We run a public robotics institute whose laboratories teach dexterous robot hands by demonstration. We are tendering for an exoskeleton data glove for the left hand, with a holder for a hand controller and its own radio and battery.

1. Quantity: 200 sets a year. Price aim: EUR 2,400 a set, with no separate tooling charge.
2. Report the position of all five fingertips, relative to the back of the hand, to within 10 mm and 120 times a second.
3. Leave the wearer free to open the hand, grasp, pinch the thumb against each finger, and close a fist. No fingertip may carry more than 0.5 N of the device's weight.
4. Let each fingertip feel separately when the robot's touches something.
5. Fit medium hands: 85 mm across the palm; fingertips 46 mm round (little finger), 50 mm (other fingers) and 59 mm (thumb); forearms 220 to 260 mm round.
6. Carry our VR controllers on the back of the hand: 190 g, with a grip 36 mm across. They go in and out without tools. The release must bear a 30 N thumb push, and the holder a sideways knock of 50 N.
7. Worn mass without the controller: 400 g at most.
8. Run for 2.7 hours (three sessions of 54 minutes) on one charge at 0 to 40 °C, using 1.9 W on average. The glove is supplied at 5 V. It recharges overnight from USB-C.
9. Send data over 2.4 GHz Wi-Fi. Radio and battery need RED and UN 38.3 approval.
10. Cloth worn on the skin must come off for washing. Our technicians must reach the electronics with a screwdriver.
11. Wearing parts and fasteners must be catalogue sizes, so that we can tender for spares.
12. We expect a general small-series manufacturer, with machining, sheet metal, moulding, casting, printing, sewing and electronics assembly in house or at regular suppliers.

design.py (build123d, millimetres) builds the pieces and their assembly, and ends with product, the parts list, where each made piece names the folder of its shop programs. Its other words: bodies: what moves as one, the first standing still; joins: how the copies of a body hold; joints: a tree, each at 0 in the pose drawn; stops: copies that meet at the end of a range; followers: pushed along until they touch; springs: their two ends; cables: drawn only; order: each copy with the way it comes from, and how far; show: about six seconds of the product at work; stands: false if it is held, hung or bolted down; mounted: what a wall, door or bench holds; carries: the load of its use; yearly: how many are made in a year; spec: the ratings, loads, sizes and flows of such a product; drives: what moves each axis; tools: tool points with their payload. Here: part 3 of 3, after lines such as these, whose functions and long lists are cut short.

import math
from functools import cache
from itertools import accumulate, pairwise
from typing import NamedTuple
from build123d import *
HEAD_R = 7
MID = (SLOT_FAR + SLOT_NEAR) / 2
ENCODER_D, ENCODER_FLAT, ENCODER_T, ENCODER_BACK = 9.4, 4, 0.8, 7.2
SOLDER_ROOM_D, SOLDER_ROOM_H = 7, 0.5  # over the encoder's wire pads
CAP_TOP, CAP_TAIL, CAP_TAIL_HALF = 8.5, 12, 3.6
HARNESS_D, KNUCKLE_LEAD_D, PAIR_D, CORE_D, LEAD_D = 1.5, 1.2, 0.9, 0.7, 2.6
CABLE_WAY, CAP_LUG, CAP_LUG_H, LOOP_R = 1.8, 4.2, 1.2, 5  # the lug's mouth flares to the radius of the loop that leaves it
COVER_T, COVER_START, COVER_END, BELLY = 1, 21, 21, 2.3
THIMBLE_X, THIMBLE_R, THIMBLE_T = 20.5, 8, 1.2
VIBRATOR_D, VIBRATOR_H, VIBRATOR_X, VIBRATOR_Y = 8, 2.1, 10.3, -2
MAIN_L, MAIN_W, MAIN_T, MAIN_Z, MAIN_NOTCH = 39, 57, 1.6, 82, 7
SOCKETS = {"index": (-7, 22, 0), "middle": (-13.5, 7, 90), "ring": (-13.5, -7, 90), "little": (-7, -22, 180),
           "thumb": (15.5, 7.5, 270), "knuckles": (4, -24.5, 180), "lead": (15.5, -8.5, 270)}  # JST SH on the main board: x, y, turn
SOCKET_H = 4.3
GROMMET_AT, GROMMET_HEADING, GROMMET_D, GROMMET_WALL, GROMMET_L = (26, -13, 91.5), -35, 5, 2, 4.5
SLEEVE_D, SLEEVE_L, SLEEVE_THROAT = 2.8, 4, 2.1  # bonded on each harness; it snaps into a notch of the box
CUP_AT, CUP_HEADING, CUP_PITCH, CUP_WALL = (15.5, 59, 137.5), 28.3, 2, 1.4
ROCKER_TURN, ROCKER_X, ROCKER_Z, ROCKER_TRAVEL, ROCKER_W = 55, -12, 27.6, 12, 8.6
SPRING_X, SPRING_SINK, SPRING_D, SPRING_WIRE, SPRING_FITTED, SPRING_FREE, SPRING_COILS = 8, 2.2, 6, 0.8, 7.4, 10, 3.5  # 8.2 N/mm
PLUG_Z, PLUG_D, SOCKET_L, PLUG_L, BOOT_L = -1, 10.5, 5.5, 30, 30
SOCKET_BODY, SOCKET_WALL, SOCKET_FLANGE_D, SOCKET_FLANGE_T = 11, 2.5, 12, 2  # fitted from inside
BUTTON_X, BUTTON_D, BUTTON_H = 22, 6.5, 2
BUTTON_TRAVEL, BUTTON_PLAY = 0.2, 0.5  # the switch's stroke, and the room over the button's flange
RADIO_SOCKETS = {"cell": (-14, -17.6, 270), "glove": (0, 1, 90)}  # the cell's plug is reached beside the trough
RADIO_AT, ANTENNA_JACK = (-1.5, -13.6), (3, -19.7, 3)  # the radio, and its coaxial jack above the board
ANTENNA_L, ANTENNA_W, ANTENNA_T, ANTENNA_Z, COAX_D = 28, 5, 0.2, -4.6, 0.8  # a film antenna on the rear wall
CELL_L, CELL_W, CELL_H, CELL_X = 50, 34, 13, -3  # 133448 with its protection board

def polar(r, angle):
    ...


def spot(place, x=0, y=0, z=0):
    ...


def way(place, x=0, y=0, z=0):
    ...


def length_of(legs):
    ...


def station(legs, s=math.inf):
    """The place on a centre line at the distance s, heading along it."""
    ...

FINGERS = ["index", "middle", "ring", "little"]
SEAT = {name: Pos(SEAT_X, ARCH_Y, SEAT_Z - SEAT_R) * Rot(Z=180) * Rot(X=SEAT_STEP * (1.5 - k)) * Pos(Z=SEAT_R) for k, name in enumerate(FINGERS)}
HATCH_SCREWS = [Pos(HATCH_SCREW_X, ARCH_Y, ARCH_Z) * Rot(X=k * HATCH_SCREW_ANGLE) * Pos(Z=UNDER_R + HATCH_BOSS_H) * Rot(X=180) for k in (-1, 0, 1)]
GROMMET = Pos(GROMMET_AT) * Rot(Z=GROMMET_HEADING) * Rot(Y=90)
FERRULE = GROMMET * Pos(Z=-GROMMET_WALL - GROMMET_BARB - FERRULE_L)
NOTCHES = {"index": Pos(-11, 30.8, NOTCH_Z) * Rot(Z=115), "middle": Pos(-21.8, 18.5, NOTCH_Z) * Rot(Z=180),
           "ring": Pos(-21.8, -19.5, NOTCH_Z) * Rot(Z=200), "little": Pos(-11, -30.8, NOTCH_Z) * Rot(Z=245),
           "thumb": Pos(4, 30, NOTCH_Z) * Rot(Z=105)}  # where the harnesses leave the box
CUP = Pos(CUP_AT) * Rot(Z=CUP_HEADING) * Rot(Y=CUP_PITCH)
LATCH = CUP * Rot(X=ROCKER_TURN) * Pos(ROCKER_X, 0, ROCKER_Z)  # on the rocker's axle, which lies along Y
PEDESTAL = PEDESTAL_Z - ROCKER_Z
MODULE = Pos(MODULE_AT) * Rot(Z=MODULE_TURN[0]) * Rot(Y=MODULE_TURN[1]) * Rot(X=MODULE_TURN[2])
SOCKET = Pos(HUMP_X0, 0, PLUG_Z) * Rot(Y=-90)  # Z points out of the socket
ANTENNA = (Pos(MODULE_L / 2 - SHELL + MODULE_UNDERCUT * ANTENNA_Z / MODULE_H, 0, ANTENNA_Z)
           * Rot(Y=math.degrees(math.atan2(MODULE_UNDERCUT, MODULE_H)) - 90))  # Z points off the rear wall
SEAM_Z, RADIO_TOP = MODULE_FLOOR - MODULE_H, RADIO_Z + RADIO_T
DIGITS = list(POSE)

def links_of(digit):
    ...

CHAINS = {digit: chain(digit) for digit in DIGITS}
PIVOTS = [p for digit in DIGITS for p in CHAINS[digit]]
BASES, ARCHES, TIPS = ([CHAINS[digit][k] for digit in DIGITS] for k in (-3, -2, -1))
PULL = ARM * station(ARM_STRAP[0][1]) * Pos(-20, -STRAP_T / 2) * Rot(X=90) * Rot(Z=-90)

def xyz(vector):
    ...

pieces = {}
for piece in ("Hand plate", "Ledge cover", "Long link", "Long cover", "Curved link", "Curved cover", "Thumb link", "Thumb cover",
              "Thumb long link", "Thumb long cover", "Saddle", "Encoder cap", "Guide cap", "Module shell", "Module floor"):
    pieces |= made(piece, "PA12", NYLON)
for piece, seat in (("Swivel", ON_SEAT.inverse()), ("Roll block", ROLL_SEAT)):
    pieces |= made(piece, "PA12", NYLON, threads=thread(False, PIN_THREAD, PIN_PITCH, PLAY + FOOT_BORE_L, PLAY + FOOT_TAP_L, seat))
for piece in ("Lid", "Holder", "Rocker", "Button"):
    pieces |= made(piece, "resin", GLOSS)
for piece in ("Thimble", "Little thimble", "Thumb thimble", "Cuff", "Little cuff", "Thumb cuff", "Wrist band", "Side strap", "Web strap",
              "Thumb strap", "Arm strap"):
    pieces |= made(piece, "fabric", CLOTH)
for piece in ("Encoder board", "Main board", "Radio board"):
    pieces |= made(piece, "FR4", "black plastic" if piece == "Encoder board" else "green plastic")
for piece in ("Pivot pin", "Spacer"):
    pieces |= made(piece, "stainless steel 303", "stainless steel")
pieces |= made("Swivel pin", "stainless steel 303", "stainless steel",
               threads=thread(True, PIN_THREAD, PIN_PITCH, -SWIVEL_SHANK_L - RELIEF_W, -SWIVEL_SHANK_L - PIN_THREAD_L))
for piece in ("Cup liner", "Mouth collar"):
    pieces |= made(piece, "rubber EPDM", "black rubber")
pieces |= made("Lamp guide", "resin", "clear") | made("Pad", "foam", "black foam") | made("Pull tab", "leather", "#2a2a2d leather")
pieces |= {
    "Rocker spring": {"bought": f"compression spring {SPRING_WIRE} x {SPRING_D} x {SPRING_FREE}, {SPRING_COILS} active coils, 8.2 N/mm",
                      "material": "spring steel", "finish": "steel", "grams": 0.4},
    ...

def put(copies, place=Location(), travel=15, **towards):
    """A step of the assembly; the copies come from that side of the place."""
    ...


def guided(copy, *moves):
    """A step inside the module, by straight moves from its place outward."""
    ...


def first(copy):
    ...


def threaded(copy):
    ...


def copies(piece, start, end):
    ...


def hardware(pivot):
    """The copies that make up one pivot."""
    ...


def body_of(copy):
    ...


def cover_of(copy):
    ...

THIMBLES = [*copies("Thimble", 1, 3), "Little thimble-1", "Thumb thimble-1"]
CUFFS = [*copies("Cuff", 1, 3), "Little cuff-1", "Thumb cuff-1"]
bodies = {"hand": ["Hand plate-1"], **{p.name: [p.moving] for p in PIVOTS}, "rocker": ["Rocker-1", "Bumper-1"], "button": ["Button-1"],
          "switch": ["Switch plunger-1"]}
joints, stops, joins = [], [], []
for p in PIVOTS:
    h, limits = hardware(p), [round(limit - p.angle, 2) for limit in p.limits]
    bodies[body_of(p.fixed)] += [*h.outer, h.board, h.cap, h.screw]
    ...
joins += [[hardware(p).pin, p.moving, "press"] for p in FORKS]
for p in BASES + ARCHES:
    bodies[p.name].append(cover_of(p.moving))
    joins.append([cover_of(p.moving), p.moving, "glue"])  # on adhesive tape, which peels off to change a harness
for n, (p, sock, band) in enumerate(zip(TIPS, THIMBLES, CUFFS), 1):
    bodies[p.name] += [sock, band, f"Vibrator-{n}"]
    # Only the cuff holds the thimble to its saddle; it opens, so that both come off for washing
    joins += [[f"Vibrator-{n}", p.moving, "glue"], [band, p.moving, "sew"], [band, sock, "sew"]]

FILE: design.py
joints += [
    {"name": "rocker", "type": "hinge", "on": "hand", "moves": "rocker", "at": xyz(LATCH.position), "axis": xyz(way(LATCH, y=1)),
     "range": [0, ROCKER_TRAVEL], "holds_by": "hand"},
    *[{"name": name, "type": "slide", "on": "hand", "moves": name, "at": xyz(spot(MODULE, BUTTON_X)), "axis": xyz(way(MODULE, z=-1)),
       "range": [start, BUTTON_TRAVEL], "holds_by": "hand"} for name, start in (("button", -BUTTON_PLAY), ("switch", 0))],
]
stops += [{"joint": "rocker", "at": at, "between": ["Rocker-1", "Holder-1"]} for at in (0, ROCKER_TRAVEL)]
stops += [{"joint": "button", "at": -BUTTON_PLAY, "between": ["Button-1", "Module shell-1"]},
          {"joint": "switch", "at": BUTTON_TRAVEL, "between": ["Switch plunger-1", "Switch body-1"]}]
joins += [["Cup liner-1", "Holder-1", "glue"], ["Mouth collar-1", "Holder-1", "glue"], ["Bumper-1", "Rocker-1", "glue"],
          ["Grommet-1", "Hand plate-1", "snap"], ["Lamp guide-1", "Module shell-1", "glue"], ["Switch body-1", "Radio board-1", "solder"],
          ["Antenna-1", "Module shell-1", "glue"], ["Battery-1", "Module floor-1", "glue"],  # both on adhesive tape
          ["Pad-1", "Glove-1", "sew"],  # the plate only lies on the pad: its three straps hold it, and it comes off with them opened
          ["Wrist band-1", "Glove-1", "sew"], ["Web strap-1", "Side strap-1", "sew"], ["Thumb strap-1", "Wrist band-1", "sew"],
          ["Pull tab-1", "Arm strap-1", "sew"]]
# Side and web strap close round the palm, from one side of the plate to the other. The four straps aren't sewn to their bars:
# each runs round its bar and closes on itself by hook and loop, as wrist band and cuffs do. All are drawn just open
joins += [[strap, "Hand plate-1", "sew"] for strap in ("Side strap-1", "Web strap-1", "Thumb strap-1")] + [["Arm strap-1", "Module floor-1", "sew"]]
joins += [[copy, "Hand plate-1", "snap"] for copy in copies("Cable sleeve", 1, len(NOTCHES))]
joins += [[copy, "Lid-1", "glue"] for copy in copies("Lid insert", 1, 4)]
joins += [[copy, "Holder-1", "glue"] for copy in copies("Lid insert", 5, 6) + copies("Holder insert", 1, 2)]


# ---- order of assembly
def bearings_in(p):
    """The bearings are pressed by their outer rings. A swivel's second bearing is pressed down to the spacer, between flat
    tools that cover both rings; the epoxy fills the room under its flange. The shim goes on top."""
    h = hardware(p)
    far, near = (put([h.outer[k], h.inner[k]], p.frame, 10, z=side) for k, side in enumerate((-1, 1)))
    return [far, put(h.spacers[0], p.frame, 10, z=1), near, put(h.spacers[1], p.frame, 10, z=-1)] if p.swivels else [far, near]


def closed(p):
    """The pin is screwed in, or pressed in against an anvil under the far inner ring; then the magnet and the cap with its encoder go on."""
    h = hardware(p)
    return [put(h.pin, p.frame, 25 if p.swivels else 15, z=1), *[put(copy, p.frame, z=1) for copy in (h.magnet, f"@{p.name} encoder", h.screw)]]


# Cables have no steps here. Each harness is built and tested on the bench, with its caps, encoders, sleeve and plug; it is laid
# in the open ducts as its caps go on, and nothing on the glove needs threading
order = [{"group": f"{p.name} encoder", "steps": [first(hardware(p).cap), put(hardware(p).board, p.frame, 8, z=-1)]} for p in PIVOTS]
for n, (digit, base, arch, tip, sock, band) in enumerate(zip(DIGITS, BASES, ARCHES, TIPS, THIMBLES, CUFFS), 1):
    order.append({"group": f"{digit} fingertip", "steps": [
        first(tip.moving), put(f"Vibrator-{n}", tip.turned, x=1), put(sock, tip.turned, x=1), threaded(band)]})
    steps = [first(base.fixed)]
    for p, moving in ((base, base.moving), (arch, arch.moving), (tip, f"@{digit} fingertip")):
        steps += [*bearings_in(p), put(moving, p.frame, 20, x=1), *closed(p)]
    order.append({"group": f"{digit} chain", "steps": steps + [put(cover_of(p.moving), p.frame, z=1) for p in (base, arch)]})
roll, thumb_spread = CHAINS["thumb"][:2]
order += [
    {"group": "thumb block", "steps": [first(roll.moving), *bearings_in(thumb_spread), put("@thumb chain", thumb_spread.frame, z=-1), *closed(thumb_spread)]},
    {"group": "rocker", "steps": [first("Rocker-1"), put("Bumper-1", LATCH, z=-1), put("Rocker axle-1", LATCH, 20, y=1)]},
    {"group": "lid", "steps": [
        first("Holder-1"), put("Cup liner-1", CUP, 70, x=1), put("Mouth collar-1", CUP, 20, x=1),
        put(copies("Lid insert", 5, 6), z=-1), put(copies("Holder insert", 1, 2), LATCH, z=1),
        put("Rocker spring-1", LATCH, z=1), put("@rocker", LATCH, 20, z=1),
        put(copies("Holder washer", 1, 2), LATCH, z=1), put(copies("Holder screw", 1, 2), LATCH, z=1),
        put("Lid-1", z=-1), put(copies("Lid insert", 1, 4), z=-1), put(copies("Lid screw", 5, 6), z=-1)]},
    {"group": "radio", "steps": [first("Radio board-1"), put(["Switch body-1", "Switch plunger-1"], MODULE, z=1)]},
    {"group": "floor", "steps": [first("Module floor-1"), put("Battery-1", MODULE, z=1)]},
    # The socket's and the antenna's leads are long enough to be plugged while the radio board is outside the shell. The cell
    # is plugged last, through the open end of the shell.
    {"group": "module", "steps": [
        first("Module shell-1"), guided("Socket-1", (SOCKET_L + SOCKET_WALL + 1, 0, 0), (0, 0, -30)), put("Socket nut-1", MODULE, 30, x=-1),
        guided("Antenna-1", (-8, 0, 0), (0, 0, -25)), put("Lamp guide-1", MODULE, 25, z=-1), guided("Button-1", (0, 0, -5), (-2, 0, 0), (0, 0, -25)),
        guided("@radio", (0, -1.2, 0), (0, 0, -25)), put(copies("Board screw", 5, 7), MODULE, 25, z=-1),
        put("@floor", MODULE, z=-1), put(copies("Case screw", 1, 4), MODULE, z=-1), threaded("Arm strap-1"), put("Pull tab-1", PULL, z=1),
        put("Plug-1", MODULE, 30, x=-1), put("Boot-1", MODULE, x=-1)]},
    {"group": "glove", "steps": [first("Glove-1"), {"put": ["Wrist band-1"], "in_place": "wound"}, put("Pad-1", z=1)]},
    first("Hand plate-1"),
    *[step for digit in DIGITS for step in bearings_in(CHAINS[digit][0])],
    put("@thumb block", roll.frame, 8, z=-1), *closed(roll),
    *[step for digit in FINGERS for step in (put(f"@{digit} chain", SEAT[digit], z=1), *closed(CHAINS[digit][0]))],
    put("Grommet-1", GROMMET, z=1), put("Lead ferrule-1", GROMMET, 10, z=-1),
    put("Main board-1", z=1, travel=30), put(copies("Board screw", 1, 4), z=1, travel=30),
    put(copies("Cable sleeve", 1, len(NOTCHES)), z=1), put("@lid", z=1, travel=20), put(copies("Lid screw", 1, 4), z=-1, travel=40),
    put("Ledge cover-1", z=-1), *[put(copy, place, z=1) for copy, place in zip(copies("Board screw", 8, 10), HATCH_SCREWS)],
    {"put": ["@glove"], "path": [[0, 0, -4], [60, 0, -20]]}, threaded("Web strap-1"), threaded("Side strap-1"), threaded("Thumb strap-1"),
    put("@module", x=1, travel=30),
]


# ---- cables
def route(*points):
    """points: (body, place) or (body, place, direction); a point without a direction lies on the arc through its neighbours."""
    spots, laid = [Vector(p[1]) for p in points], []
    for k, (body, _, *heading) in enumerate(points):
        if not heading:
            a, b = spots[k] - spots[k - 1], spots[k + 1] - spots[k]
            heading = [a / a.length**2 + b / b.length**2]
        laid.append((body, spots[k], Vector(heading[0]).normalized()))
    return laid


def strand(points, k):
    """The k-th of four cores that lie side by side along a route."""
    laid, last, (u, v) = [], points[0][2], polar(CORE_D / math.sqrt(2), 45 + 90 * k)
    across = Plane(origin=(0, 0, 0), z_dir=last).x_dir
    for body, place, heading in points:
        across -= (last + heading) * (across.dot(heading) / (1 + last.dot(heading)))
        laid.append((body, place + across * u + heading.cross(across) * v, heading))
        last = heading
    return laid


def cable(d, cores, points, colour="black"):
    return {"d": d, "cores": cores, "finish": f"{colour} rubber", "through": [[body, xyz(p), xyz(h)] for body, p, h in route(*points)]}


def along(body, place, x=0, z=0, slope=0):
    """A point in the XZ plane of a place, heading along X and rising by the slope."""
    return body, spot(place, x, 0, z), way(place * Rot(Y=-slope), x=1)


def backwards(points):
    return [(body, place, -heading) for body, place, heading in reversed(points)]


def free(points, place=Location(), body="hand"):
    return [(body, spot(place, *p)) for p in points]


CORE_COLOURS, DUCT_Z, PADS_Z = ("red", "white", "green", "black"), 0.5, ENCODER_BACK + SOLDER_ROOM_H
PLUGGED = {name: along("hand", Pos(x, y), z=MAIN_Z + MAIN_T + SOCKET_H, slope=90) for name, (x, y, _) in SOCKETS.items()}
# Free loops, long enough for the whole swing of the swivels
IN_BOX = {"index": [], "middle": [(-13.5, 15, 96)], "ring": [(-14, -8, 92)], "little": [], "thumb": [(7.5, 21.5, 96)]}
FROM_BOX = {"index": [(-19, 38, 101), (-25, 31, 106.5), (-30, 24.5, 105.5)], "middle": [(-31, 18.5, 101), (-26.5, 10.5, 112.5), (-26, 0.5, 107)],
            "ring": [(-28.5, -27, 97), (-24.5, -36, 100.5), (-19, -28.5, 109), (-25, -24.5, 107)],
            "little": [(-12, -41.5, 97.5), (-15.5, -47, 105), (-21, -49, 106)],
            "thumb": [(-2.5, 40.5, 94), (-10.5, 44, 82), (-5, 46, 69)]}
ROLL_LOOP, THUMB_LOOP = [(4, 56, 91), (14, 46, 99), (26, 37, 98)], [(47, 28, 91), (48, 41, 101), (45, 52, 104)]
KNUCKLE_LOOP = [(-0.5, -29.5, 93), (-5, -34, 87.5), (-8, -35, 78.5)]
# The lead loops out from the box, and back under the wrist band.
LEAD_LOOP = [(34, -23, 91), (30, -36, 88), (21, -48, 85), (12, -61, 82), (8, -71, 77), (14, -78, 68), (23, -73, 63), (28, -63, 63), (32, -51, 67),
             (41, -47, 73), (52, -47, 76), (65, -42, 86), (61, -34, 94), (54, -26, 99), (53, -18, 104)]
SERVICE_LOOP = [(1, -3, -0.5), (5.5, -0.5, 0), (0, 8, -0.5), (-8, -2.5, 4), (-2.5, -2.5, 2.5)]


def over_tail(pivot):
    """Into a cap, and down to the pads of its encoder."""
    return [along(body_of(pivot.fixed), pivot.frame, *p) for p in ((-9, CAP_TOP + 1.9), (-2.8, ENCODER_BACK + 0.3, -50))]


def across_cap(pivot, side):
    """Out of one end of the slot across a seat's cap."""
    return [along(body_of(pivot.fixed), pivot.frame * Rot(Z=90 * side), x, ENCODER_BACK + HARNESS_D / 2) for x in (2, HEAD_R)]


def off_axis(pivot, place, radius=LOOP_R):
    """Out of a cap along the pivot's axis. The loop turns with the moving piece, so the cable is twisted and never bent to and fro."""
    return [*[along(body_of(pivot.fixed), pivot.frame, 0, z, 90) for z in (ENCODER_BACK, PADS_Z)], along(pivot.name, place, radius, PADS_Z + radius)]


def through_link(pivot, legs, following):
    start, end = COVER_START, length_of(legs) - COVER_END - 3
    steps = math.ceil((end - start) / 8)
    duct = [along(pivot.name, pivot.turned * station(legs, start + (end - start) * k / steps), z=DUCT_Z) for k in range(steps + 1)]
    return cable(HARNESS_D, 6, off_axis(pivot, pivot.turned) + duct + over_tail(following))


def to_vibrator(tip):
    x = VIBRATOR_X + VIBRATOR_H / 2
    place, reach = tip.turned * Rot(Z=math.degrees(math.atan2(VIBRATOR_Y, x))), math.hypot(x, VIBRATOR_Y)
    return cable(PAIR_D, 2, off_axis(tip, place, reach / 2) + [along(tip.name, place, reach, z, -90) for z in (PADS_Z, MID + VIBRATOR_D / 2)])


def harness(digit):
    """One cable from the main board to the first encoder, and one from each encoder to the next."""
    pivots = CHAINS[digit] if digit == "thumb" else CHAINS[digit][1:]
    sleeve_ends = [along("hand", NOTCHES[digit], x) for x in (-SLEEVE_L / 2, SLEEVE_L / 2)]
    feed = cable(HARNESS_D, 6, [PLUGGED[digit], *free(IN_BOX[digit]), *sleeve_ends, *free(FROM_BOX[digit]), *over_tail(pivots[0])])
    return [feed, *[through_link(p, legs, q) for (p, q), legs in zip(pairwise(pivots[-3:]), links_of(digit))], to_vibrator(pivots[-1])]

# Radio board: 3.3 V, 0.35 A peak, for the radio; a step-up converter, which the radio's controller switches on at the
#   button, gives 5 V through a 1.1 A resettable fuse to the socket.
# Lead: 5 V, ground and the serial pair; 0.2 A, and 0.55 A with all five vibrators running. Its plug on the main board is the
#   only one there with five ways (the fifth is empty), so it can't change places with a harness's, of four or six.
# Main board: 3.3 V, 0.2 A, for the controller, the inertial sensor and the 21 encoders; five low-side switches drive
#   the vibrators from 5 V through 27 ohms, 70 mA each.
# Each digit's harness: six cores of AWG 32, 0.4 over the insulation, one in each contact of its JST SH plug: 3.3 V, ground,
#   I2C data and clock, and the vibrator's pair. It runs from encoder to encoder; each has a pad for each core.
#   No two of the 21 have the same address, since index and middle share one bus, and ring and little another.
#   The four spread encoders in the ledge hang on a harness of four cores. The solder joints are potted in the caps.
# The encoders give their angles as numbers, all round; the controller takes off a zero that is stored with the chains in a jig.
# No joint is driven, so there is neither brake nor stop button.
spreads = [CHAINS[digit][0] for digit in reversed(FINGERS)]
cell_x, cell_y, _ = RADIO_SOCKETS["cell"]
cell_end, jack_z = CELL_X - CELL_L / 2, RADIO_TOP + ANTENNA_JACK[2]
lead_cores = route(along("hand", FERRULE, slope=-90), *backwards([PLUGGED["lead"]]))
socket_cores = route(along("hand", MODULE * SOCKET, z=-SOCKET_BODY, slope=-90), *free(SERVICE_LOOP, MODULE),
                     along("hand", MODULE * Pos(*RADIO_SOCKETS["glove"][:2]), z=RADIO_TOP + SOCKET_H, slope=-90))
cables = [
    *[lead for digit in DIGITS for lead in harness(digit)],
    cable(HARNESS_D, 6, across_cap(roll, -1) + free(ROLL_LOOP) + backwards(across_cap(thumb_spread, -1))),
    cable(HARNESS_D, 6, backwards(over_tail(thumb_spread)) + free(THUMB_LOOP, body=roll.name) + over_tail(BASES[-1])),
    cable(KNUCKLE_LEAD_D, 4, [PLUGGED["knuckles"], *free(KNUCKLE_LOOP), *over_tail(spreads[0])]),
    *[cable(KNUCKLE_LEAD_D, 4, across_cap(p, 1) + backwards(across_cap(q, -1))) for p, q in pairwise(spreads)],
    cable(LEAD_D, 4, [along("hand", FERRULE, slope=90), along("hand", GROMMET, z=GROMMET_L, slope=90), *free(LEAD_LOOP),
                      *[along("hand", MODULE * SOCKET, z=SOCKET_L + z, slope=-90) for z in (PLUG_L + BOOT_L, 12)]]),
    *[cable(CORE_D, 1, strand(cores, k), colour) for cores in (lead_cores, socket_cores) for k, colour in enumerate(CORE_COLOURS)],
    cable(CORE_D, 5, [along("hand", MODULE * Pos(cell_end, 12, SEAM_Z + 9), slope=180),  # a ribbon, along the front wall
                      along("hand", MODULE * Pos(cell_end - 2.5, 9.5, SEAM_Z + 9) * Rot(Z=-90)),
                      *free([(cell_end - 2, -6, SEAM_Z + 11), (cell_end + 0.5, -14, RADIO_TOP)], MODULE),
                      along("hand", MODULE * Pos(Y=cell_y), cell_x - 2.6, RADIO_TOP + 1.5)], "red"),
    cable(COAX_D, 1, [along("hand", MODULE * ANTENNA * Rot(Z=-90), z=ANTENNA_T + COAX_D / 2),
                      *free([(27.5, -10, jack_z), (20, -14, jack_z), (11, -15, jack_z)], MODULE),
                      along("hand", MODULE * Pos(*ANTENNA_JACK[:2]) * Rot(Z=-145), z=jack_z)], "grey"),
]


# ---- gestures: the angles of each digit's pivots, from straight
OPEN_HAND = [(12, -52, 63, -37), (0, -47, 52, -28), (-9, -49, 58, -33), (-21, -50, 76, -50), (-21, 6, -48, 95, -61)]
GRASP = [(8, 5, 31, 60), (-1, 7, 21, 66), (-9, 6, 27, 60), (-20, 5, 42, 47), (20, 42, -27, 38, 18)]
PINCH = [(11, 1, 30, 43), (-2, -21, 30, 6), (-6, -22, 37, 0), (-12, -30, 63, -24), (40, 34, -14, 2, 66)]
RESTING = [[p.angle for p in CHAINS[digit]] for digit in DIGITS]


def gesture(angles, seconds):
    return {"move": {p.name: round(angle - p.angle, 1) for digit, row in zip(DIGITS, angles) for p, angle in zip(CHAINS[digit], row)},
            "seconds": seconds}


product = {
    "name": "Exoskeleton data glove with wireless module",
    "yearly": 200,
    "pieces": pieces,
    "bodies": bodies,
    "joins": joins,
    "joints": joints,
    "stops": stops,
    "followers": [{"joint": "switch", "between": ["Switch plunger-1", "Button-1"], "toward": -1}],
    "drives": [],  # the wearer moves every axis
    "springs": [{"copy": "Rocker spring-1", "from": ["hand", xyz(spot(LATCH, SPRING_X, 0, PEDESTAL - SPRING_SINK))],
                 "to": ["rocker", xyz(spot(LATCH, SPRING_X, 0, PEDESTAL - SPRING_SINK + SPRING_FITTED))]}],
    "cables": cables,
    "order": order,
    "tools": [{"on": p.moving, "at": xyz(spot(p.turned, THIMBLE_X - THIMBLE_R, 0, MID)), "payload_kg": 0} for p in TIPS],
    "carries": [{"on": ["Holder-1"], "newtons": 1.9}],  # a VR controller of 190 g
    "show": [gesture(OPEN_HAND, 0.9), gesture(GRASP, 1.5), gesture(OPEN_HAND, 1.2), gesture(PINCH, 1.2), gesture(RESTING, 1.2)],
    "stands": False,
    "mounted": ["Glove-1", "Arm strap-1"],  # worn on hand and forearm, not fixed to anything
    "spec": {"grams": 372, "volts": 5, "watts": 1.9, "run_hours": 2.7, "celsius": [0, 40],
             "loads": [{"on": "Holder-1", "newtons": 50, "way": [0, -1, 0], "at": list(CUP_AT)},  # a knock on the cup
                       {"joint": "rocker", "newtons": 30}]},  # a firm thumb
}
